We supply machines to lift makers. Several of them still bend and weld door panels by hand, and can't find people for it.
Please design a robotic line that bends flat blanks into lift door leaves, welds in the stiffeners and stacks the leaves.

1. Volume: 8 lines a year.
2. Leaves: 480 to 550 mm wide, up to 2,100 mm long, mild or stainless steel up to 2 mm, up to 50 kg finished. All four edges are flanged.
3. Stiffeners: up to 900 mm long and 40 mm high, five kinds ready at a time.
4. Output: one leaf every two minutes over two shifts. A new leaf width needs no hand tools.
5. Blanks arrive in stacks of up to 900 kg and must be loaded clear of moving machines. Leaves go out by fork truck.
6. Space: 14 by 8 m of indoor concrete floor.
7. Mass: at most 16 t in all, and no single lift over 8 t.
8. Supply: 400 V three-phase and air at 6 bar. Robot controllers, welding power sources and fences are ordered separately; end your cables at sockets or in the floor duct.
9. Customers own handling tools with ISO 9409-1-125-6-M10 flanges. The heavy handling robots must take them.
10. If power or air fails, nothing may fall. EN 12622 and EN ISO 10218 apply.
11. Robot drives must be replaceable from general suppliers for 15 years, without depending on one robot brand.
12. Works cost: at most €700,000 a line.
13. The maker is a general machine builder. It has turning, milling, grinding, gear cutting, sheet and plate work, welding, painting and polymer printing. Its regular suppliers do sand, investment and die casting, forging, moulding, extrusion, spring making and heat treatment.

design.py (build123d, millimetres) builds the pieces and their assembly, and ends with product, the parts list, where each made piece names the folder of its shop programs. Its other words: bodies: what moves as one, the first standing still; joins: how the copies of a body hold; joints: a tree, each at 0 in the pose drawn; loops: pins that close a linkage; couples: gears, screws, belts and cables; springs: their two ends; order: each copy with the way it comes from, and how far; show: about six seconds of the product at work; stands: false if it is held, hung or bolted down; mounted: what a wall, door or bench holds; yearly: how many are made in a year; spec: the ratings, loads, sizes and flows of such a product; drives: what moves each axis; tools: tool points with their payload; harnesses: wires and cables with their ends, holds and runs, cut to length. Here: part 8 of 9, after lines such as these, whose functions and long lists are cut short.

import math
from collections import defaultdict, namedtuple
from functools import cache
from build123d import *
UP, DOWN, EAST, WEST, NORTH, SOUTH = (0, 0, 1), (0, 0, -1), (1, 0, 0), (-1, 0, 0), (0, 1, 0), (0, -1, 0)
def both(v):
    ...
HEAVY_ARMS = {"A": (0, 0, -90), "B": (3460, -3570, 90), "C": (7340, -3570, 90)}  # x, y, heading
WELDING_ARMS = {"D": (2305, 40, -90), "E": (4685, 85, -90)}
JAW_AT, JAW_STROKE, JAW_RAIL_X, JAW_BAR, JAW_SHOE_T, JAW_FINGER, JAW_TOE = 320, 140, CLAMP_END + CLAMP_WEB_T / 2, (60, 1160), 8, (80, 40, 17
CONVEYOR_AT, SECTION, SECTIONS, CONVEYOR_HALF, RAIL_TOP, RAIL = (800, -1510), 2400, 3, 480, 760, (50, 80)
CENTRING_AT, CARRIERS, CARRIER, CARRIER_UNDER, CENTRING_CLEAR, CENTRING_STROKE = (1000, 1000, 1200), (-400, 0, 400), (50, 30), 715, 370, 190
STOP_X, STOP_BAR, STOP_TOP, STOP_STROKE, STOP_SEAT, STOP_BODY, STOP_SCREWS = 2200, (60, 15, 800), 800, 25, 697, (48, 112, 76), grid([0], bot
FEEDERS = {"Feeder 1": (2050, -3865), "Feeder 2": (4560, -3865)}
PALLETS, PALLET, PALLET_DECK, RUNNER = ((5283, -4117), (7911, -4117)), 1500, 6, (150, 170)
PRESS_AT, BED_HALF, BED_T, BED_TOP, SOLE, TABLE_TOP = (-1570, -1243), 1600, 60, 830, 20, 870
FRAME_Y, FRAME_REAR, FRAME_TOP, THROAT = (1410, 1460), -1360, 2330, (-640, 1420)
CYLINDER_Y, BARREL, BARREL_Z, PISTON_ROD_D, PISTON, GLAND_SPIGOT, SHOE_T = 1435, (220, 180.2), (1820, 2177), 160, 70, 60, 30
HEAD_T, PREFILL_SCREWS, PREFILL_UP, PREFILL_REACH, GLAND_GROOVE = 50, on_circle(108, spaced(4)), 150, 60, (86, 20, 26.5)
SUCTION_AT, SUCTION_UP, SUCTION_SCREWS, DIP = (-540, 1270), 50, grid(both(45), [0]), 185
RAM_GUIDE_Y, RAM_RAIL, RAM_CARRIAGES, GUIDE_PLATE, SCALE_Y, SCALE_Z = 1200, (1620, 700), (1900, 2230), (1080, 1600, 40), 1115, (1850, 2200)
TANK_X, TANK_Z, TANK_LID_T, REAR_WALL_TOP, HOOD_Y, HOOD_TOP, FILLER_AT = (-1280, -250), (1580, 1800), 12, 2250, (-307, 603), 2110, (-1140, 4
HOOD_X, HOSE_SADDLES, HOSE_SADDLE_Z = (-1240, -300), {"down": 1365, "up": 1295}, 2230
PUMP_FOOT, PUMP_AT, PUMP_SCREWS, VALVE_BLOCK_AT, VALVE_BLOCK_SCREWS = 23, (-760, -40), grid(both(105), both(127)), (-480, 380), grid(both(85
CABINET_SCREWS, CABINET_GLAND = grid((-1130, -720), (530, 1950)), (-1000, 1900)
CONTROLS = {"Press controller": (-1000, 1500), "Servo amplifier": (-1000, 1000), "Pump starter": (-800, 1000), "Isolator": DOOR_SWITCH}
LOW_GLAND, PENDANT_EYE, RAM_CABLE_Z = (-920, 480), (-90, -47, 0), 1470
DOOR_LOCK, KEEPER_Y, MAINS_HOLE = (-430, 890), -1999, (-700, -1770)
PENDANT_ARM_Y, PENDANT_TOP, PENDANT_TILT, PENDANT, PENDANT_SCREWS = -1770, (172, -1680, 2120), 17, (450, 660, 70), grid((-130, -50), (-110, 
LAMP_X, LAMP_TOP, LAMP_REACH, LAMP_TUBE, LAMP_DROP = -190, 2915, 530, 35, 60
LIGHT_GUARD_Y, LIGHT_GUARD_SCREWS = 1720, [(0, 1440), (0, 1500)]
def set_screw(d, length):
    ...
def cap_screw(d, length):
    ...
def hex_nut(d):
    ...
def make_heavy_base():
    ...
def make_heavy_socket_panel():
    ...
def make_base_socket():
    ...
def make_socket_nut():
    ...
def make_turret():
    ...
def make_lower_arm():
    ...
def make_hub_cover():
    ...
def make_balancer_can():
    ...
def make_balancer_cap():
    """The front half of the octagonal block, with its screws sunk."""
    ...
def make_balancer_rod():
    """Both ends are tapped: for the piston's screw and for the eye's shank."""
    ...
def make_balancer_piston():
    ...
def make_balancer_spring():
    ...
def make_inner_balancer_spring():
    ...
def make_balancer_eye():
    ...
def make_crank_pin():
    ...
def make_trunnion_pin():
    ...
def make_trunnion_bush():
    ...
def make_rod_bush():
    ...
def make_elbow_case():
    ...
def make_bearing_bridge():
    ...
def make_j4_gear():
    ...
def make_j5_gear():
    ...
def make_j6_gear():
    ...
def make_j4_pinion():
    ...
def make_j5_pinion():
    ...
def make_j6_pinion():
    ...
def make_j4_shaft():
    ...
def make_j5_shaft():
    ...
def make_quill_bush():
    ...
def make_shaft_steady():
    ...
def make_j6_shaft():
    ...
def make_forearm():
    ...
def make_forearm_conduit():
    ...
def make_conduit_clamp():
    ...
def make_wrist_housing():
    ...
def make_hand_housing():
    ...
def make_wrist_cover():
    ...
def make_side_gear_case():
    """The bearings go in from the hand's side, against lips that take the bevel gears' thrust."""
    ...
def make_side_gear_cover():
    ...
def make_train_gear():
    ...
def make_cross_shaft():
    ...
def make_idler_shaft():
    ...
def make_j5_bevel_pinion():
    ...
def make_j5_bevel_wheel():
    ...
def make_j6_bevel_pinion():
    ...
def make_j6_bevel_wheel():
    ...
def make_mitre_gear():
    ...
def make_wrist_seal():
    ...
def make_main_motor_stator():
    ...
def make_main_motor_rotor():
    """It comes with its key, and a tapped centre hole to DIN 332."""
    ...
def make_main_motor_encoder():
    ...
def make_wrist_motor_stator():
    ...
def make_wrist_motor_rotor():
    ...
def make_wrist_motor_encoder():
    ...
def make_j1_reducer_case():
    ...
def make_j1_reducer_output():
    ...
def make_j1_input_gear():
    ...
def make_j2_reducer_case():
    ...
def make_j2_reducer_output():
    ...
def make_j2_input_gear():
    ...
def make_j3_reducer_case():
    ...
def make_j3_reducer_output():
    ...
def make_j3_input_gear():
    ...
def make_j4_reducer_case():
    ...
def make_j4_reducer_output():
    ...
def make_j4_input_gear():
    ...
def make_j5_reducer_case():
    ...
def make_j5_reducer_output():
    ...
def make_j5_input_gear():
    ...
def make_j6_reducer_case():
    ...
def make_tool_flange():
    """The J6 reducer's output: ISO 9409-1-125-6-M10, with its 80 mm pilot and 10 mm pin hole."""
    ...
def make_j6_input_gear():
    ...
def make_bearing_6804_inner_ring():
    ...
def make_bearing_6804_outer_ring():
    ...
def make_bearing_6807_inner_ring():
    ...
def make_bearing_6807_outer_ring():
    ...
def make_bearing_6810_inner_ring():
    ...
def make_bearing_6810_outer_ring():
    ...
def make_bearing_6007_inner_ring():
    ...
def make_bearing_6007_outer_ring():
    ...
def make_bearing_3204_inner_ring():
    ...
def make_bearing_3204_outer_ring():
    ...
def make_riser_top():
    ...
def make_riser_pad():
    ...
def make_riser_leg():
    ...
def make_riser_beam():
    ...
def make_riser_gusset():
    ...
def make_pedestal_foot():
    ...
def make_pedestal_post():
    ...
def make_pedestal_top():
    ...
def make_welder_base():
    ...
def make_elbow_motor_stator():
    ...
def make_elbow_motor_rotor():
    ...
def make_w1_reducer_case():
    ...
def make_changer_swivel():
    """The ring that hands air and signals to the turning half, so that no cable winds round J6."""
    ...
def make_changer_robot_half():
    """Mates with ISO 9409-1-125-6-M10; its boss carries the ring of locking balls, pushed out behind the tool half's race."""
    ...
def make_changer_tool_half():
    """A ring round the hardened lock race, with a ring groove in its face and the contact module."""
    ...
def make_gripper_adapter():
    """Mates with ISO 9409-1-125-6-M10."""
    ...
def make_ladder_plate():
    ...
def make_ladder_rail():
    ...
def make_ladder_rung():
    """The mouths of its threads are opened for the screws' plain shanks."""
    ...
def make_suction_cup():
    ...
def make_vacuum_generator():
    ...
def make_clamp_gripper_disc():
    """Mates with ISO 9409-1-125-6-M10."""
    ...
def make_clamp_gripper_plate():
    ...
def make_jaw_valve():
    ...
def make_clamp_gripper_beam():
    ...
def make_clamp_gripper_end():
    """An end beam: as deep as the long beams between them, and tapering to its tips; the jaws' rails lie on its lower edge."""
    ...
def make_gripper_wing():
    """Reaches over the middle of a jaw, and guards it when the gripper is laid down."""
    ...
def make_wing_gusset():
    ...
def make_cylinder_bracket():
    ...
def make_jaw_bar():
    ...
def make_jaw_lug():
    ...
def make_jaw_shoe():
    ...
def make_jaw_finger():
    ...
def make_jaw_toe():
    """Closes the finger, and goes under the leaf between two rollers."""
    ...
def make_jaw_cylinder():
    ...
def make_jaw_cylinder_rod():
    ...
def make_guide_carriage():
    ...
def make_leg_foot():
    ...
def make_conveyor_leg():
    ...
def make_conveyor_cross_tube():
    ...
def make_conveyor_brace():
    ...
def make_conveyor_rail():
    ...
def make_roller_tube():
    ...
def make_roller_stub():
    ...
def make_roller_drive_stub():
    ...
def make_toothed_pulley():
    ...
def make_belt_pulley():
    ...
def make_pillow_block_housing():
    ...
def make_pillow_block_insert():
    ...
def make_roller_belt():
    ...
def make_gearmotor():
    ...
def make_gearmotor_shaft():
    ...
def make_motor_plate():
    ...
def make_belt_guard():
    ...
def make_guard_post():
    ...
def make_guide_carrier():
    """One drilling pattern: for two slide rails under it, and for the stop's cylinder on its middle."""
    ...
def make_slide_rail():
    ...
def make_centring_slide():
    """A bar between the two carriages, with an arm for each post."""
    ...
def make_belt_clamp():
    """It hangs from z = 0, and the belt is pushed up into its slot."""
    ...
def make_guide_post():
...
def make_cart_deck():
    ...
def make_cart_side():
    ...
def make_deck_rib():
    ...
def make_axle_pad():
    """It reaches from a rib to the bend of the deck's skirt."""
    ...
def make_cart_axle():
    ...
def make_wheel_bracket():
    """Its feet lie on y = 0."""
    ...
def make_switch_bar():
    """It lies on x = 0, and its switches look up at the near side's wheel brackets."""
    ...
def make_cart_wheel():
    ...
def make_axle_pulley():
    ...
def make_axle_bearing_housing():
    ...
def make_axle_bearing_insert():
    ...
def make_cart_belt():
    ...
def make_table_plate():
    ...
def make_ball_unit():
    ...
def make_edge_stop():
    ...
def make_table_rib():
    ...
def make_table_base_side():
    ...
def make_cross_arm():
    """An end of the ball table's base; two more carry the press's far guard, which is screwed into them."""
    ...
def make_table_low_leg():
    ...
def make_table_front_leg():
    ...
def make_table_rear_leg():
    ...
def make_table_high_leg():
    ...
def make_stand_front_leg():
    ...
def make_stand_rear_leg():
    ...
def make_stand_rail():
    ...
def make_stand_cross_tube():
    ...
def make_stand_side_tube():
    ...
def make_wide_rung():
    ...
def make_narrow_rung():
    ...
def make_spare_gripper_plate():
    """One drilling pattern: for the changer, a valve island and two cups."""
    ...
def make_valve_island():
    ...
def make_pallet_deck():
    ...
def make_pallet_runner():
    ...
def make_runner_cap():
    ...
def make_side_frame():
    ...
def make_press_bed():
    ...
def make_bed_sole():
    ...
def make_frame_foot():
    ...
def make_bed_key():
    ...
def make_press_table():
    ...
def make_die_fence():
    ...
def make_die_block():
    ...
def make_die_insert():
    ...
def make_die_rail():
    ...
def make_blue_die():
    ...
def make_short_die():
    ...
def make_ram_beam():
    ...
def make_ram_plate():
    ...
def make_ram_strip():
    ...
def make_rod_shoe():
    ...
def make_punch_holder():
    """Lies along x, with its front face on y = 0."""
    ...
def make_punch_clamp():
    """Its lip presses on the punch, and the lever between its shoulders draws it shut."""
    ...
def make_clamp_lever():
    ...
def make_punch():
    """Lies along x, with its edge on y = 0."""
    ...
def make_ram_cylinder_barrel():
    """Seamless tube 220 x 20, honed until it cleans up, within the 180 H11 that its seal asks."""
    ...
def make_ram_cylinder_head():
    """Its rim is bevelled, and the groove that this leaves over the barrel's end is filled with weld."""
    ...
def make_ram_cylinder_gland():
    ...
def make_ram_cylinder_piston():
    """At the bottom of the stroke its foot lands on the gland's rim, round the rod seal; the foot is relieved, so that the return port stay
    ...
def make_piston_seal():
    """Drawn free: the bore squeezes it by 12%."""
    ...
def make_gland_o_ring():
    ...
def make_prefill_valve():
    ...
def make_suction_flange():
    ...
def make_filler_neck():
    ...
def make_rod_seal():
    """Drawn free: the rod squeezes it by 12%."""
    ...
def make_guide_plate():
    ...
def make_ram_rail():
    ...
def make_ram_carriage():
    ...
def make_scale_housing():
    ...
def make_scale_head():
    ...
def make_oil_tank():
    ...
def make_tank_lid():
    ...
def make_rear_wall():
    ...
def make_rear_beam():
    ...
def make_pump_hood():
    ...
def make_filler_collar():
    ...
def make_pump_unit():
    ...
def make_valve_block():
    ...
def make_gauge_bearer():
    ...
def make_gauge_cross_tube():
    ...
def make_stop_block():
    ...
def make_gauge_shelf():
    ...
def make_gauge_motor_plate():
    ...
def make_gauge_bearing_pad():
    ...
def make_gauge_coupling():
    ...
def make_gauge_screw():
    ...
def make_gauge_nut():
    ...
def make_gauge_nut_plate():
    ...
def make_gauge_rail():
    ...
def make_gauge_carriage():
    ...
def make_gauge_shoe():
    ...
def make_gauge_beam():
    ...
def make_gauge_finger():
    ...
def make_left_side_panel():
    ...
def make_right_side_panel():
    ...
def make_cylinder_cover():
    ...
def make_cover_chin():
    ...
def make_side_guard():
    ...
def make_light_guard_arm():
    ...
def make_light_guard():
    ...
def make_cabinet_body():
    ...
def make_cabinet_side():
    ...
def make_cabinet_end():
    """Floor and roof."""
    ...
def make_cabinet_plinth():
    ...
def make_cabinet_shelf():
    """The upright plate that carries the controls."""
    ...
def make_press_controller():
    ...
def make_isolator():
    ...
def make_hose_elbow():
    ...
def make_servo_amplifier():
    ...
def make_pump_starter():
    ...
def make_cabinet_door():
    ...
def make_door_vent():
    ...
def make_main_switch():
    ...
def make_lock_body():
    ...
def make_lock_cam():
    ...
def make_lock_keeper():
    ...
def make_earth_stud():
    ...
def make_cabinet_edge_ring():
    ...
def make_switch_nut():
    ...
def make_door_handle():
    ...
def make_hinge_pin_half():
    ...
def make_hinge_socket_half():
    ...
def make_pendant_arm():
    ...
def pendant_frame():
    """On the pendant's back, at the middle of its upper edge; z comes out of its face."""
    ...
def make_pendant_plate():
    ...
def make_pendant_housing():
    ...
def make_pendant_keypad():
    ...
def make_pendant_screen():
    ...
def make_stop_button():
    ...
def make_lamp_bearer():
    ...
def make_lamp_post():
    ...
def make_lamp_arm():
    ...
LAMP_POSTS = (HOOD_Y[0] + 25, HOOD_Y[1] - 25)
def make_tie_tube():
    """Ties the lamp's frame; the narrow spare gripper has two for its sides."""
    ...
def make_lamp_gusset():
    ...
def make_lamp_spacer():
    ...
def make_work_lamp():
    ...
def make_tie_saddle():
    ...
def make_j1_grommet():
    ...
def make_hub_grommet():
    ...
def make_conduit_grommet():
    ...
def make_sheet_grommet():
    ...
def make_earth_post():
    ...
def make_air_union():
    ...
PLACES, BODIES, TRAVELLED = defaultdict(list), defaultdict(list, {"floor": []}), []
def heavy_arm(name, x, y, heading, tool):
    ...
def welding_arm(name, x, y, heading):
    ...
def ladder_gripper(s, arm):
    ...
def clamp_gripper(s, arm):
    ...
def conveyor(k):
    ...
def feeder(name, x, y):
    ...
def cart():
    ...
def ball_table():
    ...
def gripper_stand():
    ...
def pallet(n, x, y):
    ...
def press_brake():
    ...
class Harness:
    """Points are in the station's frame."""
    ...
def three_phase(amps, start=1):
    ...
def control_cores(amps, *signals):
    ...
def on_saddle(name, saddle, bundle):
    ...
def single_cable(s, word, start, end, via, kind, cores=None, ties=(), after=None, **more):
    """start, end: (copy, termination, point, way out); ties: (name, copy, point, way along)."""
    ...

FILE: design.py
# Press: 400 V 32 A mains to the isolator and its fuses; from there the pump's starter (11 kW, 21 A), the backgauge's amplifier (2 A) and the controller.
#   The controller gives 24 V 10 A to the lamp (1.7 A), valves (3 A), scales, light guard and pendant. Stop button and light guard are
#   two-channel inputs of its safety logic, which drops the valves, the pump's contactor and the amplifier.
def press_wiring(s, unit):
    def terminal(piece, dx, up, by="ferrule", out=60):
        x, z = CONTROLS[piece]
        return unit[piece], by, (x + dx, -FRAME_Y[1] - 44 - out, z + 125 * up[2]), up

    tie = lambda name, bundle: on_saddle(name, unit["ties"][name], bundle)
    mains = lambda amps: [(f"L{k + 1}", k + 1, k + 1, colour, amps) for k, colour in enumerate(("brown", "black", "grey"))] + [("PE", 4, 4, "green-yellow", 0)]
    lid_z, (gland_x, gland_z), (valve_x, valve_y) = TANK_Z[1] + TANK_LID_T, CABINET_GLAND, VALVE_BLOCK_AT
    single_cable(s, "mains cable", (None, "open", (*MAINS_HOLE, 60), UP), terminal("Isolator", 0, UP),
                 (1125, (*MAINS_HOLE, 280), (*MAINS_HOLE, 400), "mains", 875, (-665, -1540, 1600), (-610, -1560, 1770)), "4x6 cable", mains(25), [tie("mains", 13)])
    single_cable(s, "starter feed", terminal("Isolator", 30, DOWN), terminal("Pump starter", 0, UP), (460, (-560, -1570, 1290), (-760, -1570, 1235)), "4x4 cable", mains(21))
    single_cable(s, "amplifier feed", terminal("Isolator", -30, DOWN), terminal("Servo amplifier", 0, UP), (615, (-620, -1610, 1315), (-950, -1610, 1250)), "4x1.5 cable", mains(2))
    single_cable(s, "controller feed", terminal("Isolator", 0, DOWN, out=105), terminal("Press controller", 90, DOWN), (470, (-600, -1640, 1330), (-860, -1590, 1310)), "4x1.5 cable", mains(1))
    single_cable(s, "starter control", terminal("Press controller", 0, DOWN), terminal("Pump starter", 0, UP, out=120), (380, (-960, -1640, 1290), (-840, -1640, 1220)), "4x0.5 cable",
                 control_cores(0.3, "run", "ready"))
    single_cable(s, "amplifier control", terminal("Press controller", -70, DOWN), terminal("Servo amplifier", 0, UP, out=140), (280,), "6x0.25 screened cable",
                 control_cores(0.5, "torque off 1", "torque off 2", "bus+", "bus-"))
    single_cable(s, "pump cable", terminal("Pump starter", 0, DOWN), (unit["pump"], "ferrule", (PUMP_AT[0] + 100, PUMP_AT[1] - 120, lid_z + 150), SOUTH),
                 (770, (-860, -1560, 780), (-1100, -1540, 790), "pump", 2140, (-1150, -1540, 1700), (gland_x - 40, -1540, gland_z), (gland_x - 20, -1400, gland_z), (-950, -1000, lid_z + 30),
                  "lid pump", 845, (-290, -400, lid_z + 50), (-255, -305, lid_z + 70), (-330, -235, lid_z + 90), (-580, -250, lid_z + 140)),
                 "4x4 cable", three_phase(21), [tie("pump", 11.5), tie("lid pump", 11.5)], unit["open"])
    pendant = pendant_frame()
    single_cable(s, "pendant cable", terminal("Press controller", 90, UP), (unit["pendant"], "lead", tuple((pendant * Pos(*PENDANT_EYE)).position), tuple(-Plane(pendant).z_dir)),
                 (1490, (-860, -1650, 1800), (*MAINS_HOLE, 2000), (*MAINS_HOLE, 2050), (-640, PENDANT_ARM_Y, 2085), (0, PENDANT_ARM_Y, 2075)), "8x0.25 screened cable",
                 control_cores(1.5, "stop 1 out", "stop 1 in", "stop 2 out", "stop 2 in", "bus+", "bus-"))

    for word, start, end, length in (("cabinet", None, "shelf", 260), ("door", "wall", "door", 400)):
        h = Harness(s, f"{word} earth lead", None if start else unit["open"])
        for key, stud in (("start", start), ("end", end)):
            if stud:
                h.ring(key, unit["studs"][stud])
            else:
                h.end(key, *terminal("Isolator", 48, DOWN, out=30))
        h.run("start", length, "end", cover=None)
        h.wires.append(["PE", "start.1", "end.1", "6 mm2 flex green-yellow", 0])

    h = Harness(s, "gauge harness")
    h.end("amplifier", *terminal("Servo amplifier", 0, DOWN, "pluggable 5.08 8", 130))
    h.servo("gauge", 0.5, 0.25, 2, ("amplifier", 1), ("amplifier", 7))
    for key in ("gauge near", "gauge far"):
        h.tie(key, unit["ties"][key], 9)
    h.run("amplifier", 1285, (LOW_GLAND[0], -1600, 600), (LOW_GLAND[0], -1430, LOW_GLAND[1]), (-1130, -1330, 600), (-1215, -1250, 800), (-1275, -1150, 850), "gauge near", 760, "gauge far", 370, (-1320, -90, 960), "gauge")

    h = Harness(s, "machine harness", unit["open"])
    h.end("controller", *terminal("Press controller", -20, UP, "D-sub 37"), amps=5, mm2=0.75)
    for key, bundle in (("lid near", 14), ("lid front", 14), ("lid far", 12), ("ram middle", 10), ("ram near", 6), ("ram far", 6)):
        h.tie(key, unit["ties"][key], bundle)
    h.fork("near fork", (-270, -820.5, lid_z + 16), NORTH)
    h.fork("far fork", (-270, 249.5, lid_z + 15), NORTH)
    h.fork("ram fork", (-44, -639.5, RAM_CABLE_Z), SOUTH)
    h.run("controller", 645, (gland_x + 10, -1550, gland_z - 40), (gland_x + 15, -1400, gland_z), "lid near", 830, (-400, -1050, lid_z + 25), "lid front", 50, "near fork", 1035, "lid far", 50, "far fork")
    h.run("near fork", 900, (-200, -600, lid_z + 20), (-130, -400, 1650), (-80, -420, 1480), "ram middle", 40, "ram fork")
    pins = iter(range(1, 38))
    connect = lambda kind, key, cores: h.cable(kind, "controller", key, [(net, next(pins), pin, colour, amps) for net, _, pin, colour, amps in cores])
    h.end("valves", unit["valves"], "M12 4", (valve_x + 70, valve_y - 40, lid_z + 120), EAST)
    h.run("far fork", 190, "valves")
    connect("4x0.75 screened cable", "valves", [(f"valve {n}", 0, k + 1, colour, 1.5) for k, (n, colour) in enumerate((("1+", "brown"), ("1-", "blue"), ("2+", "white"), ("2-", "black")))])
    for side, word, fork in ((-1, "near", "near fork"), (1, "far", "far fork")):
        h.end(f"{word} scale", unit["scales"][side > 0], "lead", (-90, side * (SCALE_Y - 12), SCALE_Z[0] + 30), (0, -side, 0))
        h.run(fork, 915 if side > 0 else 435, (-210, side * 800 if side > 0 else -790, lid_z + 45), (-120, side * 980, SCALE_Z[0] + 30), f"{word} scale")
        connect("4x0.14 screened cable", f"{word} scale", control_cores(0.1, f"{word} scale+", f"{word} scale-"))
        h.end(f"{word} guard", unit["guards"][side > 0], "M12 4", (12 - BED_T / 2, side * LIGHT_GUARD_Y, 1545), WEST, keyed="by its length")
        h.run("ram fork", 2075 if side > 0 else 620, *([(-70, -680, RAM_CABLE_Z + 50), (-60, 0, RAM_CABLE_Z + 40)] if side > 0 else []), f"ram {word}", 515, (-85, side * 1630, 1510), f"{word} guard")
        connect("4x0.25 robot cable", f"{word} guard", control_cores(0.3, f"{word} guard 1", f"{word} guard 2"))
    post_y = LAMP_POSTS[0] - LAMP_TUBE / 2 - 4
    single_cable(s, "lamp cable", terminal("Press controller", -100, UP), (unit["lamp"], "lead", (LAMP_REACH - 40, post_y - 40, LAMP_TOP - LAMP_TUBE - LAMP_DROP), UP),
                 (985, (gland_x - 30, -1550, gland_z), (gland_x - 5, -1420, gland_z + 15), "lid lamp", 1190, (-620, -700, lid_z + 45), (-330, -400, lid_z + 70), "post", 1155, (LAMP_X + 20, post_y, LAMP_TOP - 60), "arm", 230), "3x0.75 white cable",
                 [*control_cores(1.7), ("PE", 3, 3, "green-yellow", 0)],
                 [tie("lid lamp", 6.5), ("post", unit["lamp post"], (LAMP_X, post_y, HOOD_TOP + 150), UP), ("arm", unit["lamp arm"], (LAMP_REACH - 220, post_y, LAMP_TOP - LAMP_TUBE / 2), EAST)])

    oil = {"kind": "black hydraulic hose DN12, 275 bar", "d": 20, "after": unit["cylinders in"]}
    single_cable(s, "pump hose", (unit["pump"], "fitting", (PUMP_AT[0] + 290, PUMP_AT[1] + 60, lid_z + 150), NORTH), (unit["valves"], "fitting", (valve_x, valve_y - 85, lid_z + 110), SOUTH), (290,), **oil)
    for side, word in zip(both(1), ("near", "far")):
        single_cable(s, f"{word} prefill hose", (unit["ports"]["down", side][0], "fitting", (-PREFILL_REACH, side * CYLINDER_Y, BARREL_Z[1] + HEAD_T + PREFILL_UP), WEST),
                     (unit["suction"][side > 0], "fitting", (SUCTION_AT[0], side * SUCTION_AT[1], lid_z + SUCTION_UP), UP), (900, (-280, side * 1385, 2385), (-500, side * 1290, 2230)),
                     "black suction hose DN50", d=62, after=unit["cylinders in"])
    for side, word, lengths in zip(both(1), ("near", "far"), (((2080, 450), (2050, 770)), ((1245, 450), (1210, 770)))):
        for (stroke, y), z, (first, second) in zip(HOSE_SADDLES.items(), (85, 45), lengths):
            (elbow, mouth), start = unit["ports"][stroke, side], (valve_x + 70, valve_y + 25 + side * 30, lid_z + z)
            single_cable(s, f"{word} {stroke} hose", (unit["valves"], "fitting", start, EAST), (elbow, "fitting", tuple(mouth.position), tuple(Plane(mouth).y_dir)),
                         (first, (-270, start[1] + side * 40, start[2] + 10), (-255, side * 700, start[2] + 10), (-215, side * (y - 100), 1950 + z), f"{stroke} {side}",
                          second, (-100, side * (y - 10), 2410), (-15, side * (y - 60 * (stroke == "down")), 2340)), ties=[tie(f"{stroke} {side}", 20)], **oil)


press_brake()
cart()
ball_table()
gripper_stand()
for section in range(SECTIONS):
    conveyor(section)
for name, spot in FEEDERS.items():
    feeder(name, *spot)
for number, spot in enumerate(PALLETS):
    pallet(number + 1, *spot)
for name, spot in HEAVY_ARMS.items():
    heavy_arm(name, *spot, clamp_gripper if name == "C" else ladder_gripper)
for name, spot in WELDING_ARMS.items():
    welding_arm(name, *spot)


def pose(name, *angles):
    return {f"{name} J{k + 1}": angle for k, angle in enumerate(angles)}


def rollers(degrees):
    return {f"{name} motor": degrees for name in (*(f"Conveyor {k + 1}" for k in range(SECTIONS)), *FEEDERS)}


def stations(width, stops):
    """The conveyor's centring rails set to a clear width, and its end stops up or down."""
    return {f"Conveyor {k + 1} {joint}": value for k in range(SECTIONS) for joint, value in (("near slide", (width - CENTRING_CLEAR) / 2), ("stop", STOP_STROKE * stops))}


def jaws(width):
    return dict.fromkeys(("C near jaw", "C far jaw"), (JAWS_OPEN - width) / 2)


def welders(*angles):
    return {joint: angle for name in WELDING_ARMS for joint, angle in pose(name, *angles).items()}


LEAF, RAILS_OPEN, JAWS_OPEN = 500, CENTRING_CLEAR + 2 * CENTRING_STROKE, 2 * JAW_AT + JAW_BAR[0]
HOME = {joint: 0 for name in (*HEAVY_ARMS, *WELDING_ARMS) for joint in pose(name, *[0] * 6)}
SHOW = [
    # The leaves run to their stops between the open rails; A brings a blank to the press, B fetches a stiffener.
    {"move": {**pose("A", -45, -4, -41, 0, -37, 45), **pose("B", 60, 2, -17, 0, -19, 60), **pose("C", 14.7, 29.5, 12, 0, -17.5, 14.7), **welders(-25, 5, 0, 0, 45, 0),
              **rollers(720), **stations(RAILS_OPEN, True), "Cart travel": 500, "Press gauge": 300}, "seconds": 1.6},
    # The rails centre and clamp the leaves; D and E go down to the seams, C to the welded leaf.
    {"move": {**pose("C", 14.7, 34.9, 2.6, 0, -32.3, 14.7), **welders(-28, 14, -6, 0, 45, 0), **stations(LEAF, True), "Press stroke": 150}, "seconds": 0.8},
    # The press bends while A follows the flange; the torches run along their seams; C grips.
    {"move": {**pose("A", -45, -4, -37, 8, -40, 45), **welders(-10, 3, -18, 15, 45, -60), **jaws(LEAF), "Press stroke": 190}, "seconds": 1},
    # The rails let go, and C lifts its leaf off.
    {"move": {**pose("A", -30, -4, -15, 0, -11, 15), **pose("C", 14.7, 29.5, 12, 0, -17.5, 14.7), **welders(0, -10, 15, 0, 40, 0), **stations(RAILS_OPEN, False), "Press stroke": 0}, "seconds": 0.8},
    # The leaves move on; A and B bring their parts to the conveyor.
    {"move": {**pose("A", 45, 30, 10, 0, -20, 45), **pose("B", 0, 26, 2, 10, -24, 0), **pose("C", -81.3, -12.4, -37.3, 10, -24.9, 8.7), **rollers(1440), "Press gauge": 0}, "seconds": 1.5},
    # A and B set them down, C stacks its leaf and lets it go.
    {"move": {**pose("A", 45, 35, 2, 0, -33, 45), **pose("B", 0, 30, -2, 0, -32, 0), **pose("C", -81.3, 22, -49, 0, -71, 8.7), "Cart travel": 0}, "seconds": 1},
    {"move": jaws(JAWS_OPEN), "seconds": 0.3},
    {"move": {**HOME, **stations(CENTRING_CLEAR, False)}, "seconds": 1.2},
]
# The line's mass is an estimate: press 6.9 t, heavy arms 1.17 t and welding arms 0.13 t each, the rest by their sections
SPEC = {"grams": 14000000, "volts": 400}

if __name__ == "__main__":
    assembly = Compound(children=[
        *[place * make_bed_sole() for place in PLACES["Bed sole"]],  # Bed sole
        *[place * make_frame_foot() for place in PLACES["Frame foot"]],  # Frame foot
        *[place * make_press_bed() for place in PLACES["Press bed"]],  # Press bed
        *[place * make_side_frame() for place in PLACES["Side frame"]],  # Side frame
        *[place * make_bed_key() for place in PLACES["Bed key"]],  # Bed key
        *[place * make_press_table() for place in PLACES["Press table"]],  # Press table
        *[place * make_die_fence() for place in PLACES["Die fence"]],  # Die fence
        *[place * make_gauge_bearer() for place in PLACES["Gauge bearer"]],  # Gauge bearer
        *[place * make_gauge_cross_tube() for place in PLACES["Gauge cross tube"]],  # Gauge cross tube
        *[place * make_tie_saddle() for place in PLACES["Tie saddle"]],  # Tie saddle
        *[place * cap_screw(5, 12) for place in PLACES["Screw M5x12"]],  # Screw M5x12
        *[place * make_gauge_shelf() for place in PLACES["Gauge shelf"]],  # Gauge shelf
        *[place * make_gauge_motor_plate() for place in PLACES["Gauge motor plate"]],  # Gauge motor plate
        *[place * make_stop_block() for place in PLACES["Stop block"]],  # Stop block
        *[place * make_gauge_rail() for place in PLACES["Gauge rail"]],  # Gauge rail
        *[place * cap_screw(6, 30) for place in PLACES["Screw M6x30"]],  # Screw M6x30
        *[place * make_gauge_carriage() for place in PLACES["Gauge carriage"]],  # Gauge carriage
        *[place * make_elbow_motor_stator() for place in PLACES["Elbow motor stator"]],  # Elbow motor stator
        *[place * make_elbow_motor_rotor() for place in PLACES["Elbow motor rotor"]],  # Elbow motor rotor
        *[place * cap_screw(5, 20) for place in PLACES["Screw M5x20"]],  # Screw M5x20
        *[place * make_gauge_coupling() for place in PLACES["Gauge coupling"]],  # Gauge coupling
        *[place * make_gauge_bearing_pad() for place in PLACES["Gauge bearing pad"]],  # Gauge bearing pad
        *[place * make_pillow_block_housing() for place in PLACES["Pillow block housing"]],  # Pillow block housing
        *[place * make_pillow_block_insert() for place in PLACES["Pillow block insert"]],  # Pillow block insert
        *[place * cap_screw(8, 40) for place in PLACES["Screw M8x40"]],  # Screw M8x40
        *[place * make_gauge_screw() for place in PLACES["Gauge screw"]],  # Gauge screw
        *[place * make_gauge_nut() for place in PLACES["Gauge nut"]],  # Gauge nut
        *[place * set_screw(8, 12) for place in PLACES["Set screw M8x12"]],  # Set screw M8x12
        *[place * make_gauge_beam() for place in PLACES["Gauge beam"]],  # Gauge beam
        *[place * make_gauge_shoe() for place in PLACES["Gauge shoe"]],  # Gauge shoe
        *[place * make_gauge_nut_plate() for place in PLACES["Gauge nut plate"]],  # Gauge nut plate
        *[place * make_gauge_finger() for place in PLACES["Gauge finger"]],  # Gauge finger
        *[place * cap_screw(8, 25) for place in PLACES["Screw M8x25"]],  # Screw M8x25
        *[place * cap_screw(6, 16) for place in PLACES["Screw M6x16"]],  # Screw M6x16
        *[place * make_die_block() for place in PLACES["Die block"]],  # Die block
        *[place * make_die_rail() for place in PLACES["Die rail"]],  # Die rail
        *[place * cap_screw(10, 35) for place in PLACES["Screw M10x35"]],  # Screw M10x35
        *[place * make_die_insert() for place in PLACES["Die insert"]],  # Die insert
        *[place * make_blue_die() for place in PLACES["Blue die"]],  # Blue die
        *[place * make_short_die() for place in PLACES["Short die"]],  # Short die
        *[place * make_oil_tank() for place in PLACES["Oil tank"]],  # Oil tank
        *[place * make_tank_lid() for place in PLACES["Tank lid"]],  # Tank lid
        *[place * make_rear_wall() for place in PLACES["Rear wall"]],  # Rear wall
        *[place * make_rear_beam() for place in PLACES["Rear beam"]],  # Rear beam
        *[place * make_pump_unit() for place in PLACES["Pump unit"]],  # Pump unit
        *[place * cap_screw(12, 35) for place in PLACES["Screw M12x35"]],  # Screw M12x35
        *[place * make_valve_block() for place in PLACES["Valve block"]],  # Valve block
        *[place * cap_screw(10, 30) for place in PLACES["Screw M10x30"]],  # Screw M10x30
        *[place * make_suction_flange() for place in PLACES["Suction flange"]],  # Suction flange
        *[place * make_filler_neck() for place in PLACES["Filler neck"]],  # Filler neck
        *[place * cap_screw(8, 20) for place in PLACES["Screw M8x20"]],  # Screw M8x20
        *[place * make_guide_plate() for place in PLACES["Guide plate"]],  # Guide plate
        *[place * make_ram_rail() for place in PLACES["Ram rail"]],  # Ram rail
        *[place * make_ram_carriage() for place in PLACES["Ram carriage"]],  # Ram carriage
        *[place * make_scale_housing() for place in PLACES["Scale housing"]],  # Scale housing
        *[place * make_scale_head() for place in PLACES["Scale head"]],  # Scale head
        *[place * make_ram_cylinder_barrel() for place in PLACES["Ram cylinder barrel"]],  # Ram cylinder barrel
        *[place * make_ram_cylinder_head() for place in PLACES["Ram cylinder head"]],  # Ram cylinder head
        *[place * make_ram_cylinder_piston() for place in PLACES["Ram cylinder piston"]],  # Ram cylinder piston
        *[place * make_piston_seal() for place in PLACES["Piston seal"]],  # Piston seal
        *[place * make_hose_elbow() for place in PLACES["Hose elbow"]],  # Hose elbow
        *[place * make_prefill_valve() for place in PLACES["Prefill valve"]],  # Prefill valve
        *[place * make_ram_cylinder_gland() for place in PLACES["Ram cylinder gland"]],  # Ram cylinder gland
        *[place * make_gland_o_ring() for place in PLACES["Gland O-ring"]],  # Gland O-ring
        *[place * make_rod_seal() for place in PLACES["Rod seal"]],  # Rod seal
        *[place * cap_screw(10, 40) for place in PLACES["Screw M10x40"]],  # Screw M10x40
        *[place * make_ram_beam() for place in PLACES["Ram beam"]],  # Ram beam
        *[place * make_ram_plate() for place in PLACES["Ram plate"]],  # Ram plate
        *[place * make_ram_strip() for place in PLACES["Ram strip"]],  # Ram strip
        *[place * make_rod_shoe() for place in PLACES["Rod shoe"]],  # Rod shoe
        *[place * make_light_guard_arm() for place in PLACES["Light guard arm"]],  # Light guard arm
        *[place * make_light_guard() for place in PLACES["Light guard"]],  # Light guard
        *[place * make_punch_holder() for place in PLACES["Punch holder"]],  # Punch holder
        *[place * cap_screw(10, 130) for place in PLACES["Screw M10x130"]],  # Screw M10x130
        *[place * make_punch() for place in PLACES["Punch"]],  # Punch
        *[place * make_punch_clamp() for place in PLACES["Punch clamp"]],  # Punch clamp
        *[place * make_clamp_lever() for place in PLACES["Clamp lever"]],  # Clamp lever
        *[place * cap_screw(12, 75) for place in PLACES["Screw M12x75"]],  # Screw M12x75
        *[place * cap_screw(8, 70) for place in PLACES["Screw M8x70"]],  # Screw M8x70
        *[place * cap_screw(16, 55) for place in PLACES["Screw M16x55"]],  # Screw M16x55
        *[place * make_left_side_panel() for place in PLACES["Left side panel"]],  # Left side panel
        *[place * make_cylinder_cover() for place in PLACES["Cylinder cover"]],  # Cylinder cover
        *[place * make_cover_chin() for place in PLACES["Cover chin"]],  # Cover chin
        *[place * hex_nut(5) for place in PLACES["Nut M5"]],  # Nut M5
        *[place * make_right_side_panel() for place in PLACES["Right side panel"]],  # Right side panel
        *[place * make_cabinet_body() for place in PLACES["Cabinet body"]],  # Cabinet body
        *[place * make_cabinet_side() for place in PLACES["Cabinet side"]],  # Cabinet side
        *[place * make_cabinet_end() for place in PLACES["Cabinet end"]],  # Cabinet end
        *[place * make_cabinet_plinth() for place in PLACES["Cabinet plinth"]],  # Cabinet plinth
        *[place * make_cabinet_shelf() for place in PLACES["Cabinet shelf"]],  # Cabinet shelf
        *[place * make_lock_keeper() for place in PLACES["Lock keeper"]],  # Lock keeper
        *[place * make_earth_stud() for place in PLACES["Earth stud"]],  # Earth stud
        *[place * make_hinge_pin_half() for place in PLACES["Hinge pin half"]],  # Hinge pin half
        *[place * make_pendant_arm() for place in PLACES["Pendant arm"]],  # Pendant arm
        *[place * make_pendant_plate() for place in PLACES["Pendant plate"]],  # Pendant plate
        *[place * make_cabinet_edge_ring() for place in PLACES["Cabinet edge ring"]],  # Cabinet edge ring
        *[place * make_sheet_grommet() for place in PLACES["Sheet grommet"]],  # Sheet grommet
        *[place * make_press_controller() for place in PLACES["Press controller"]],  # Press controller
        *[place * cap_screw(6, 12) for place in PLACES["Screw M6x12"]],  # Screw M6x12
        *[place * make_servo_amplifier() for place in PLACES["Servo amplifier"]],  # Servo amplifier
        *[place * make_pump_starter() for place in PLACES["Pump starter"]],  # Pump starter
        *[place * make_isolator() for place in PLACES["Isolator"]],  # Isolator
        *[place * make_pendant_housing() for place in PLACES["Pendant housing"]],  # Pendant housing
        *[place * make_pendant_keypad() for place in PLACES["Pendant keypad"]],  # Pendant keypad
        *[place * make_pendant_screen() for place in PLACES["Pendant screen"]],  # Pendant screen
        *[place * make_stop_button() for place in PLACES["Stop button"]],  # Stop button
        *[place * make_cabinet_door() for place in PLACES["Cabinet door"]],  # Cabinet door
        *[place * make_hinge_socket_half() for place in PLACES["Hinge socket half"]],  # Hinge socket half
        *[place * make_door_vent() for place in PLACES["Door vent"]],  # Door vent
        *[place * make_main_switch() for place in PLACES["Main switch"]],  # Main switch
        *[place * make_switch_nut() for place in PLACES["Switch nut"]],  # Switch nut
        *[place * make_door_handle() for place in PLACES["Door handle"]],  # Door handle
        *[place * make_lock_body() for place in PLACES["Lock body"]],  # Lock body
        *[place * make_lock_cam() for place in PLACES["Lock cam"]],  # Lock cam
        *[place * make_pump_hood() for place in PLACES["Pump hood"]],  # Pump hood
        *[place * make_filler_collar() for place in PLACES["Filler collar"]],  # Filler collar
        *[place * make_lamp_bearer() for place in PLACES["Lamp bearer"]],  # Lamp bearer
        *[place * make_lamp_post() for place in PLACES["Lamp post"]],  # Lamp post
        *[place * make_lamp_arm() for place in PLACES["Lamp arm"]],  # Lamp arm
        *[place * make_lamp_gusset() for place in PLACES["Lamp gusset"]],  # Lamp gusset
        *[place * make_tie_tube() for place in PLACES["Tie tube"]],  # Tie tube
        *[place * make_lamp_spacer() for place in PLACES["Lamp spacer"]],  # Lamp spacer
        *[place * make_work_lamp() for place in PLACES["Work lamp"]],  # Work lamp
        *[place * make_cross_arm() for place in PLACES["Cross arm"]],  # Cross arm
        *[place * make_side_guard() for place in PLACES["Side guard"]],  # Side guard
        *[place * make_rail_foot() for place in PLACES["Rail foot"]],  # Rail foot
        *[place * make_track_tie() for place in PLACES["Track tie"]],  # Track tie
        *[place * make_track_rail() for place in PLACES["Track rail"]],  # Track rail
        *[place * make_track_lug() for place in PLACES["Track lug"]],  # Track lug
        *[place * make_chain_tray() for place in PLACES["Chain tray"]],  # Chain tray
        *[place * make_switch_bar() for place in PLACES["Switch bar"]],  # Switch bar
        *[place * make_cart_deck() for place in PLACES["Cart deck"]],  # Cart deck
        *[place * make_cart_side() for place in PLACES["Cart side"]],  # Cart side
        *[place * make_deck_rib() for place in PLACES["Deck rib"]],  # Deck rib
        *[place * make_axle_pad() for place in PLACES["Axle pad"]],  # Axle pad
        *[place * make_motor_plate() for place in PLACES["Motor plate"]],  # Motor plate
        *[place * make_chain_arm() for place in PLACES["Chain arm"]],  # Chain arm
        *[place * make_gearmotor() for place in PLACES["Gearmotor"]],  # Gearmotor
        *[place * make_gearmotor_shaft() for place in PLACES["Gearmotor shaft"]],  # Gearmotor shaft
        *[place * make_toothed_pulley() for place in PLACES["Toothed pulley"]],  # Toothed pulley
        *[place * make_axle_bearing_housing() for place in PLACES["Axle bearing housing"]],  # Axle bearing housing
        *[place * make_axle_bearing_insert() for place in PLACES["Axle bearing insert"]],  # Axle bearing insert
        *[place * make_cart_axle() for place in PLACES["Cart axle"]],  # Cart axle
        *[place * make_cart_wheel() for place in PLACES["Cart wheel"]],  # Cart wheel
        *[place * make_wheel_bracket() for place in PLACES["Wheel bracket"]],  # Wheel bracket
        *[place * hex_nut(8) for place in PLACES["Nut M8"]],  # Nut M8
        *[place * make_axle_pulley() for place in PLACES["Axle pulley"]],  # Axle pulley
        *[place * make_cart_belt() for place in PLACES["Cart belt"]],  # Cart belt
        *[place * make_energy_chain_lower_run() for place in PLACES["Energy chain lower run"]],  # Energy chain lower run
        *[place * make_energy_chain_upper_run() for place in PLACES["Energy chain upper run"]],  # Energy chain upper run
        *[place * make_table_base_side() for place in PLACES["Table base side"]],  # Table base side
        *[place * make_table_low_leg() for place in PLACES["Table low leg"]],  # Table low leg
        *[place * make_table_front_leg() for place in PLACES["Table front leg"]],  # Table front leg
        *[place * make_table_rear_leg() for place in PLACES["Table rear leg"]],  # Table rear leg
        *[place * make_table_high_leg() for place in PLACES["Table high leg"]],  # Table high leg
        *[place * make_table_plate() for place in PLACES["Table plate"]],  # Table plate
        *[place * make_table_rib() for place in PLACES["Table rib"]],  # Table rib
        *[place * make_ball_unit() for place in PLACES["Ball unit"]],  # Ball unit
        *[place * make_edge_stop() for place in PLACES["Edge stop"]],  # Edge stop
        *[place * make_leg_foot() for place in PLACES["Leg foot"]],  # Leg foot
        *[place * make_stand_front_leg() for place in PLACES["Stand front leg"]],  # Stand front leg
        *[place * make_stand_rear_leg() for place in PLACES["Stand rear leg"]],  # Stand rear leg
        *[place * make_stand_cross_tube() for place in PLACES["Stand cross tube"]],  # Stand cross tube
        *[place * make_stand_side_tube() for place in PLACES["Stand side tube"]],  # Stand side tube
        *[place * make_stand_rail() for place in PLACES["Stand rail"]],  # Stand rail
        *[place * make_wide_rung() for place in PLACES["Wide rung"]],  # Wide rung
        *[place * make_spare_gripper_plate() for place in PLACES["Spare gripper plate"]],  # Spare gripper plate
        *[place * make_changer_tool_half() for place in PLACES["Changer tool half"]],  # Changer tool half
        *[place * make_valve_island() for place in PLACES["Valve island"]],  # Valve island
        *[place * make_suction_cup() for place in PLACES["Suction cup"]],  # Suction cup
        *[place * make_narrow_rung() for place in PLACES["Narrow rung"]],  # Narrow rung
        *[place * make_conveyor_leg() for place in PLACES["Conveyor leg"]],  # Conveyor leg
        *[place * make_conveyor_cross_tube() for place in PLACES["Conveyor cross tube"]],  # Conveyor cross tube
        *[place * make_conveyor_brace() for place in PLACES["Conveyor brace"]],  # Conveyor brace
        *[place * make_conveyor_rail() for place in PLACES["Conveyor rail"]],  # Conveyor rail
        *[place * make_guide_carrier() for place in PLACES["Guide carrier"]],  # Guide carrier
        *[place * make_pulley_bracket() for place in PLACES["Pulley bracket"]],  # Pulley bracket
        *[place * make_guard_post() for place in PLACES["Guard post"]],  # Guard post
        *[place * make_belt_pulley() for place in PLACES["Belt pulley"]],  # Belt pulley
        *[place * make_centring_motor() for place in PLACES["Centring motor"]],  # Centring motor
        *[place * make_centring_motor_shaft() for place in PLACES["Centring motor shaft"]],  # Centring motor shaft
        *[place * make_idler_stud() for place in PLACES["Idler stud"]],  # Idler stud
        *[place * make_toothed_idler() for place in PLACES["Toothed idler"]],  # Toothed idler
        *[place * make_slide_rail() for place in PLACES["Slide rail"]],  # Slide rail
        *[place * make_guide_carriage() for place in PLACES["Guide carriage"]],  # Guide carriage
        *[place * cap_screw(4, 16) for place in PLACES["Screw M4x16"]],  # Screw M4x16
        *[place * make_centring_slide() for place in PLACES["Centring slide"]],  # Centring slide
        *[place * make_belt_clamp() for place in PLACES["Belt clamp"]],  # Belt clamp
        *[place * make_guide_post() for place in PLACES["Guide post"]],  # Guide post
        *[place * make_centring_belt() for place in PLACES["Centring belt"]],  # Centring belt
        *[place * make_stop_cylinder() for place in PLACES["Stop cylinder"]],  # Stop cylinder
        *[place * make_stop_cylinder_plate() for place in PLACES["Stop cylinder plate"]],  # Stop cylinder plate
        *[place * make_stop_bar() for place in PLACES["Stop bar"]],  # Stop bar
        *[place * make_roller_tube() for place in PLACES["Roller tube"]],  # Roller tube
        *[place * make_roller_stub() for place in PLACES["Roller stub"]],  # Roller stub
        *[place * make_roller_drive_stub() for place in PLACES["Roller drive stub"]],  # Roller drive stub
        *[place * make_roller_belt() for place in PLACES["Roller belt"]],  # Roller belt
        *[place * make_guide_rail() for place in PLACES["Guide rail"]],  # Guide rail
        *[place * make_side_roller_stud() for place in PLACES["Side roller stud"]],  # Side roller stud
        *[place * make_side_roller() for place in PLACES["Side roller"]],  # Side roller
        *[place * make_belt_guard() for place in PLACES["Belt guard"]],  # Belt guard
        *[place * make_feeder_foot_plate() for place in PLACES["Feeder foot plate"]],  # Feeder foot plate
        *[place * make_feeder_leg() for place in PLACES["Feeder leg"]],  # Feeder leg
        *[place * make_feeder_side_tube() for place in PLACES["Feeder side tube"]],  # Feeder side tube
        *[place * make_feeder_end_tube() for place in PLACES["Feeder end tube"]],  # Feeder end tube
        *[place * make_tall_lane_post() for place in PLACES["Tall lane post"]],  # Tall lane post
        *[place * make_short_lane_post() for place in PLACES["Short lane post"]],  # Short lane post
        *[place * make_lane_pad() for place in PLACES["Lane pad"]],  # Lane pad
        *[place * make_long_lane_beam() for place in PLACES["Long lane beam"]],  # Long lane beam
        *[place * make_tail_plate() for place in PLACES["Tail plate"]],  # Tail plate
        *[place * make_lane_tie() for place in PLACES["Lane tie"]],  # Lane tie
        *[place * make_head_plate() for place in PLACES["Head plate"]],  # Head plate
        *[place * make_part_stop() for place in PLACES["Part stop"]],  # Part stop
        *[place * make_short_lane_beam() for place in PLACES["Short lane beam"]],  # Short lane beam
        *[place * make_levelling_foot() for place in PLACES["Levelling foot"]],  # Levelling foot
        *[place * make_head_shaft() for place in PLACES["Head shaft"]],  # Head shaft
        *[place * make_head_pulley() for place in PLACES["Head pulley"]],  # Head pulley
        *[place * make_lower_tier_belt() for place in PLACES["Lower tier belt"]],  # Lower tier belt
        *[place * make_tail_pulley_stud() for place in PLACES["Tail pulley stud"]],  # Tail pulley stud
        *[place * make_tail_pulley() for place in PLACES["Tail pulley"]],  # Tail pulley
        *[place * make_long_lane_belt() for place in PLACES["Long lane belt"]],  # Long lane belt
        *[place * make_upper_tier_belt() for place in PLACES["Upper tier belt"]],  # Upper tier belt

        *[place * make_short_lane_belt() for place in PLACES["Short lane belt"]],  # Short lane belt
        *[place * make_pallet_runner() for place in PLACES["Pallet runner"]],  # Pallet runner
        *[place * make_runner_cap() for place in PLACES["Runner cap"]],  # Runner cap
        *[place * make_pallet_deck() for place in PLACES["Pallet deck"]],  # Pallet deck
        *[place * make_riser_pad() for place in PLACES["Riser pad"]],  # Riser pad
        *[place * make_riser_leg() for place in PLACES["Riser leg"]],  # Riser leg
        *[place * make_riser_gusset() for place in PLACES["Riser gusset"]],  # Riser gusset
        *[place * make_riser_beam() for place in PLACES["Riser beam"]],  # Riser beam
        *[place * make_riser_top() for place in PLACES["Riser top"]],  # Riser top
        *[place * make_heavy_base() for place in PLACES["Heavy base"]],  # Heavy base
        *[place * cap_screw(20, 70) for place in PLACES["Screw M20x70"]],  # Screw M20x70
        *[place * make_j1_reducer_case() for place in PLACES["J1 reducer case"]],  # J1 reducer case
        *[place * make_j1_reducer_output() for place in PLACES["J1 reducer output"]],  # J1 reducer output
        *[place * make_turret() for place in PLACES["Turret"]],  # Turret
        *[place * make_earth_post() for place in PLACES["Earth post"]],  # Earth post
        *[place * cap_screw(16, 70) for place in PLACES["Screw M16x70"]],  # Screw M16x70
        *[place * make_j2_reducer_case() for place in PLACES["J2 reducer case"]],  # J2 reducer case
        *[place * make_j2_reducer_output() for place in PLACES["J2 reducer output"]],  # J2 reducer output
        *[place * cap_screw(12, 90) for place in PLACES["Screw M12x90"]],  # Screw M12x90
        *[place * make_lower_arm() for place in PLACES["Lower arm"]],  # Lower arm
        *[place * make_elbow_case() for place in PLACES["Elbow case"]],  # Elbow case
        *[place * make_j3_reducer_case() for place in PLACES["J3 reducer case"]],  # J3 reducer case
        *[place * make_j3_reducer_output() for place in PLACES["J3 reducer output"]],  # J3 reducer output
        *[place * make_main_motor_stator() for place in PLACES["Main motor stator"]],  # Main motor stator
        *[place * make_main_motor_rotor() for place in PLACES["Main motor rotor"]],  # Main motor rotor
        *[place * make_main_motor_encoder() for place in PLACES["Main motor encoder"]],  # Main motor encoder
        *[place * make_j1_input_gear() for place in PLACES["J1 input gear"]],  # J1 input gear
        *[place * make_j2_input_gear() for place in PLACES["J2 input gear"]],  # J2 input gear
        *[place * make_j3_input_gear() for place in PLACES["J3 input gear"]],  # J3 input gear
        *[place * make_balancer_rod() for place in PLACES["Balancer rod"]],  # Balancer rod
        *[place * make_balancer_piston() for place in PLACES["Balancer piston"]],  # Balancer piston
        *[place * make_inner_balancer_spring() for place in PLACES["Inner balancer spring"]],  # Inner balancer spring
        *[place * make_balancer_spring() for place in PLACES["Balancer spring"]],  # Balancer spring
        *[place * make_balancer_can() for place in PLACES["Balancer can"]],  # Balancer can
        *[place * make_balancer_cap() for place in PLACES["Balancer cap"]],  # Balancer cap
        *[place * make_rod_bush() for place in PLACES["Rod bush"]],  # Rod bush
        *[place * make_balancer_eye() for place in PLACES["Balancer eye"]],  # Balancer eye
        *[place * make_trunnion_bush() for place in PLACES["Trunnion bush"]],  # Trunnion bush
        *[place * make_trunnion_pin() for place in PLACES["Trunnion pin"]],  # Trunnion pin
        *[place * make_crank_pin() for place in PLACES["Crank pin"]],  # Crank pin
        *[place * make_j6_shaft() for place in PLACES["J6 shaft"]],  # J6 shaft
        *[place * make_j6_gear() for place in PLACES["J6 gear"]],  # J6 gear
        *[place * make_shaft_steady() for place in PLACES["Shaft steady"]],  # Shaft steady
        *[place * make_bearing_6804_inner_ring() for place in PLACES["Bearing 6804 inner ring"]],  # Bearing 6804 inner ring
        *[place * make_bearing_6804_outer_ring() for place in PLACES["Bearing 6804 outer ring"]],  # Bearing 6804 outer ring
        *[place * make_j5_shaft() for place in PLACES["J5 shaft"]],  # J5 shaft
        *[place * make_j5_gear() for place in PLACES["J5 gear"]],  # J5 gear
        *[place * make_quill_bush() for place in PLACES["Quill bush"]],  # Quill bush
        *[place * make_bearing_6807_inner_ring() for place in PLACES["Bearing 6807 inner ring"]],  # Bearing 6807 inner ring
        *[place * make_bearing_6807_outer_ring() for place in PLACES["Bearing 6807 outer ring"]],  # Bearing 6807 outer ring
        *[place * make_bearing_bridge() for place in PLACES["Bearing bridge"]],  # Bearing bridge
        *[place * make_j4_shaft() for place in PLACES["J4 shaft"]],  # J4 shaft
        *[place * make_j4_gear() for place in PLACES["J4 gear"]],  # J4 gear
        *[place * make_forearm() for place in PLACES["Forearm"]],  # Forearm
        *[place * make_bearing_6810_inner_ring() for place in PLACES["Bearing 6810 inner ring"]],  # Bearing 6810 inner ring
        *[place * make_bearing_6810_outer_ring() for place in PLACES["Bearing 6810 outer ring"]],  # Bearing 6810 outer ring
        *[place * make_j4_reducer_case() for place in PLACES["J4 reducer case"]],  # J4 reducer case
        *[place * make_j4_reducer_output() for place in PLACES["J4 reducer output"]],  # J4 reducer output
        *[place * make_j4_input_gear() for place in PLACES["J4 input gear"]],  # J4 input gear
        *[place * make_conduit_clamp() for place in PLACES["Conduit clamp"]],  # Conduit clamp
        *[place * make_forearm_conduit() for place in PLACES["Forearm conduit"]],  # Forearm conduit
        *[place * cap_screw(6, 60) for place in PLACES["Screw M6x60"]],  # Screw M6x60
        *[place * make_bearing_6007_inner_ring() for place in PLACES["Bearing 6007 inner ring"]],  # Bearing 6007 inner ring
        *[place * make_bearing_6007_outer_ring() for place in PLACES["Bearing 6007 outer ring"]],  # Bearing 6007 outer ring
        *[place * make_j5_bevel_pinion() for place in PLACES["J5 bevel pinion"]],  # J5 bevel pinion
        *[place * make_j6_bevel_pinion() for place in PLACES["J6 bevel pinion"]],  # J6 bevel pinion
        *[place * make_wrist_housing() for place in PLACES["Wrist housing"]],  # Wrist housing
        *[place * make_wrist_seal() for place in PLACES["Wrist seal"]],  # Wrist seal
        *[place * make_j6_bevel_wheel() for place in PLACES["J6 bevel wheel"]],  # J6 bevel wheel
        *[place * make_j5_bevel_wheel() for place in PLACES["J5 bevel wheel"]],  # J5 bevel wheel
        *[place * make_j5_reducer_case() for place in PLACES["J5 reducer case"]],  # J5 reducer case
        *[place * make_j5_reducer_output() for place in PLACES["J5 reducer output"]],  # J5 reducer output
        *[place * make_j5_input_gear() for place in PLACES["J5 input gear"]],  # J5 input gear
        *[place * cap_screw(8, 30) for place in PLACES["Screw M8x30"]],  # Screw M8x30
        *[place * make_hand_housing() for place in PLACES["Hand housing"]],  # Hand housing
        *[place * make_mitre_gear() for place in PLACES["Mitre gear"]],  # Mitre gear
        *[place * make_j6_reducer_case() for place in PLACES["J6 reducer case"]],  # J6 reducer case
        *[place * make_tool_flange() for place in PLACES["Tool flange"]],  # Tool flange
        *[place * make_j6_input_gear() for place in PLACES["J6 input gear"]],  # J6 input gear
        *[place * make_wrist_cover() for place in PLACES["Wrist cover"]],  # Wrist cover
        *[place * make_side_gear_case() for place in PLACES["Side gear case"]],  # Side gear case
        *[place * make_bearing_3204_inner_ring() for place in PLACES["Bearing 3204 inner ring"]],  # Bearing 3204 inner ring
        *[place * make_bearing_3204_outer_ring() for place in PLACES["Bearing 3204 outer ring"]],  # Bearing 3204 outer ring
        *[place * make_cross_shaft() for place in PLACES["Cross shaft"]],  # Cross shaft
        *[place * make_train_gear() for place in PLACES["Train gear"]],  # Train gear
        *[place * make_idler_shaft() for place in PLACES["Idler shaft"]],  # Idler shaft
        *[place * make_side_gear_cover() for place in PLACES["Side gear cover"]],  # Side gear cover
        *[place * make_wrist_motor_stator() for place in PLACES["Wrist motor stator"]],  # Wrist motor stator
        *[place * make_wrist_motor_rotor() for place in PLACES["Wrist motor rotor"]],  # Wrist motor rotor
        *[place * make_wrist_motor_encoder() for place in PLACES["Wrist motor encoder"]],  # Wrist motor encoder
        *[place * make_j4_pinion() for place in PLACES["J4 pinion"]],  # J4 pinion
        *[place * make_j5_pinion() for place in PLACES["J5 pinion"]],  # J5 pinion
        *[place * make_j6_pinion() for place in PLACES["J6 pinion"]],  # J6 pinion
        *[place * make_j1_grommet() for place in PLACES["J1 grommet"]],  # J1 grommet
        *[place * make_hub_cover() for place in PLACES["Hub cover"]],  # Hub cover
        *[place * make_hub_grommet() for place in PLACES["Hub grommet"]],  # Hub grommet
        *[place * make_conduit_grommet() for place in PLACES["Conduit grommet"]],  # Conduit grommet
        *[place * make_heavy_socket_panel() for place in PLACES["Heavy socket panel"]],  # Heavy socket panel
        *[place * make_air_union() for place in PLACES["Air union"]],  # Air union
        *[place * hex_nut(12) for place in PLACES["Nut M12"]],  # Nut M12
        *[place * make_base_socket() for place in PLACES["Base socket"]],  # Base socket
        *[place * make_socket_nut() for place in PLACES["Socket nut"]],  # Socket nut
        *[place * make_changer_swivel() for place in PLACES["Changer swivel"]],  # Changer swivel
        *[place * make_changer_robot_half() for place in PLACES["Changer robot half"]],  # Changer robot half
        *[place * make_gripper_adapter() for place in PLACES["Gripper adapter"]],  # Gripper adapter
        *[place * make_ladder_rail() for place in PLACES["Ladder rail"]],  # Ladder rail
        *[place * make_ladder_rung() for place in PLACES["Ladder rung"]],  # Ladder rung
        *[place * make_ladder_plate() for place in PLACES["Ladder plate"]],  # Ladder plate
        *[place * make_vacuum_generator() for place in PLACES["Vacuum generator"]],  # Vacuum generator
        *[place * make_clamp_gripper_disc() for place in PLACES["Clamp gripper disc"]],  # Clamp gripper disc
        *[place * make_clamp_gripper_beam() for place in PLACES["Clamp gripper beam"]],  # Clamp gripper beam
        *[place * make_clamp_gripper_plate() for place in PLACES["Clamp gripper plate"]],  # Clamp gripper plate
        *[place * make_clamp_gripper_end() for place in PLACES["Clamp gripper end"]],  # Clamp gripper end
        *[place * make_gripper_wing() for place in PLACES["Gripper wing"]],  # Gripper wing
        *[place * make_wing_gusset() for place in PLACES["Wing gusset"]],  # Wing gusset
        *[place * make_cylinder_bracket() for place in PLACES["Cylinder bracket"]],  # Cylinder bracket
        *[place * make_jaw_valve() for place in PLACES["Jaw valve"]],  # Jaw valve
        *[place * cap_screw(4, 20) for place in PLACES["Screw M4x20"]],  # Screw M4x20
        *[place * make_jaw_bar() for place in PLACES["Jaw bar"]],  # Jaw bar
        *[place * make_jaw_shoe() for place in PLACES["Jaw shoe"]],  # Jaw shoe
        *[place * make_jaw_finger() for place in PLACES["Jaw finger"]],  # Jaw finger
        *[place * make_jaw_toe() for place in PLACES["Jaw toe"]],  # Jaw toe
        *[place * make_jaw_lug() for place in PLACES["Jaw lug"]],  # Jaw lug
        *[place * make_jaw_cylinder() for place in PLACES["Jaw cylinder"]],  # Jaw cylinder
        *[place * make_jaw_cylinder_rod() for place in PLACES["Jaw cylinder rod"]],  # Jaw cylinder rod
        *[place * cap_screw(4, 12) for place in PLACES["Screw M4x12"]],  # Screw M4x12
        *[place * cap_screw(10, 60) for place in PLACES["Screw M10x60"]],  # Screw M10x60
        *[place * make_pedestal_foot() for place in PLACES["Pedestal foot"]],  # Pedestal foot
        *[place * make_pedestal_post() for place in PLACES["Pedestal post"]],  # Pedestal post
        *[place * make_pedestal_top() for place in PLACES["Pedestal top"]],  # Pedestal top
        *[place * make_welder_base() for place in PLACES["Welder base"]],  # Welder base
        *[place * make_w1_reducer_case() for place in PLACES["W1 reducer case"]],  # W1 reducer case
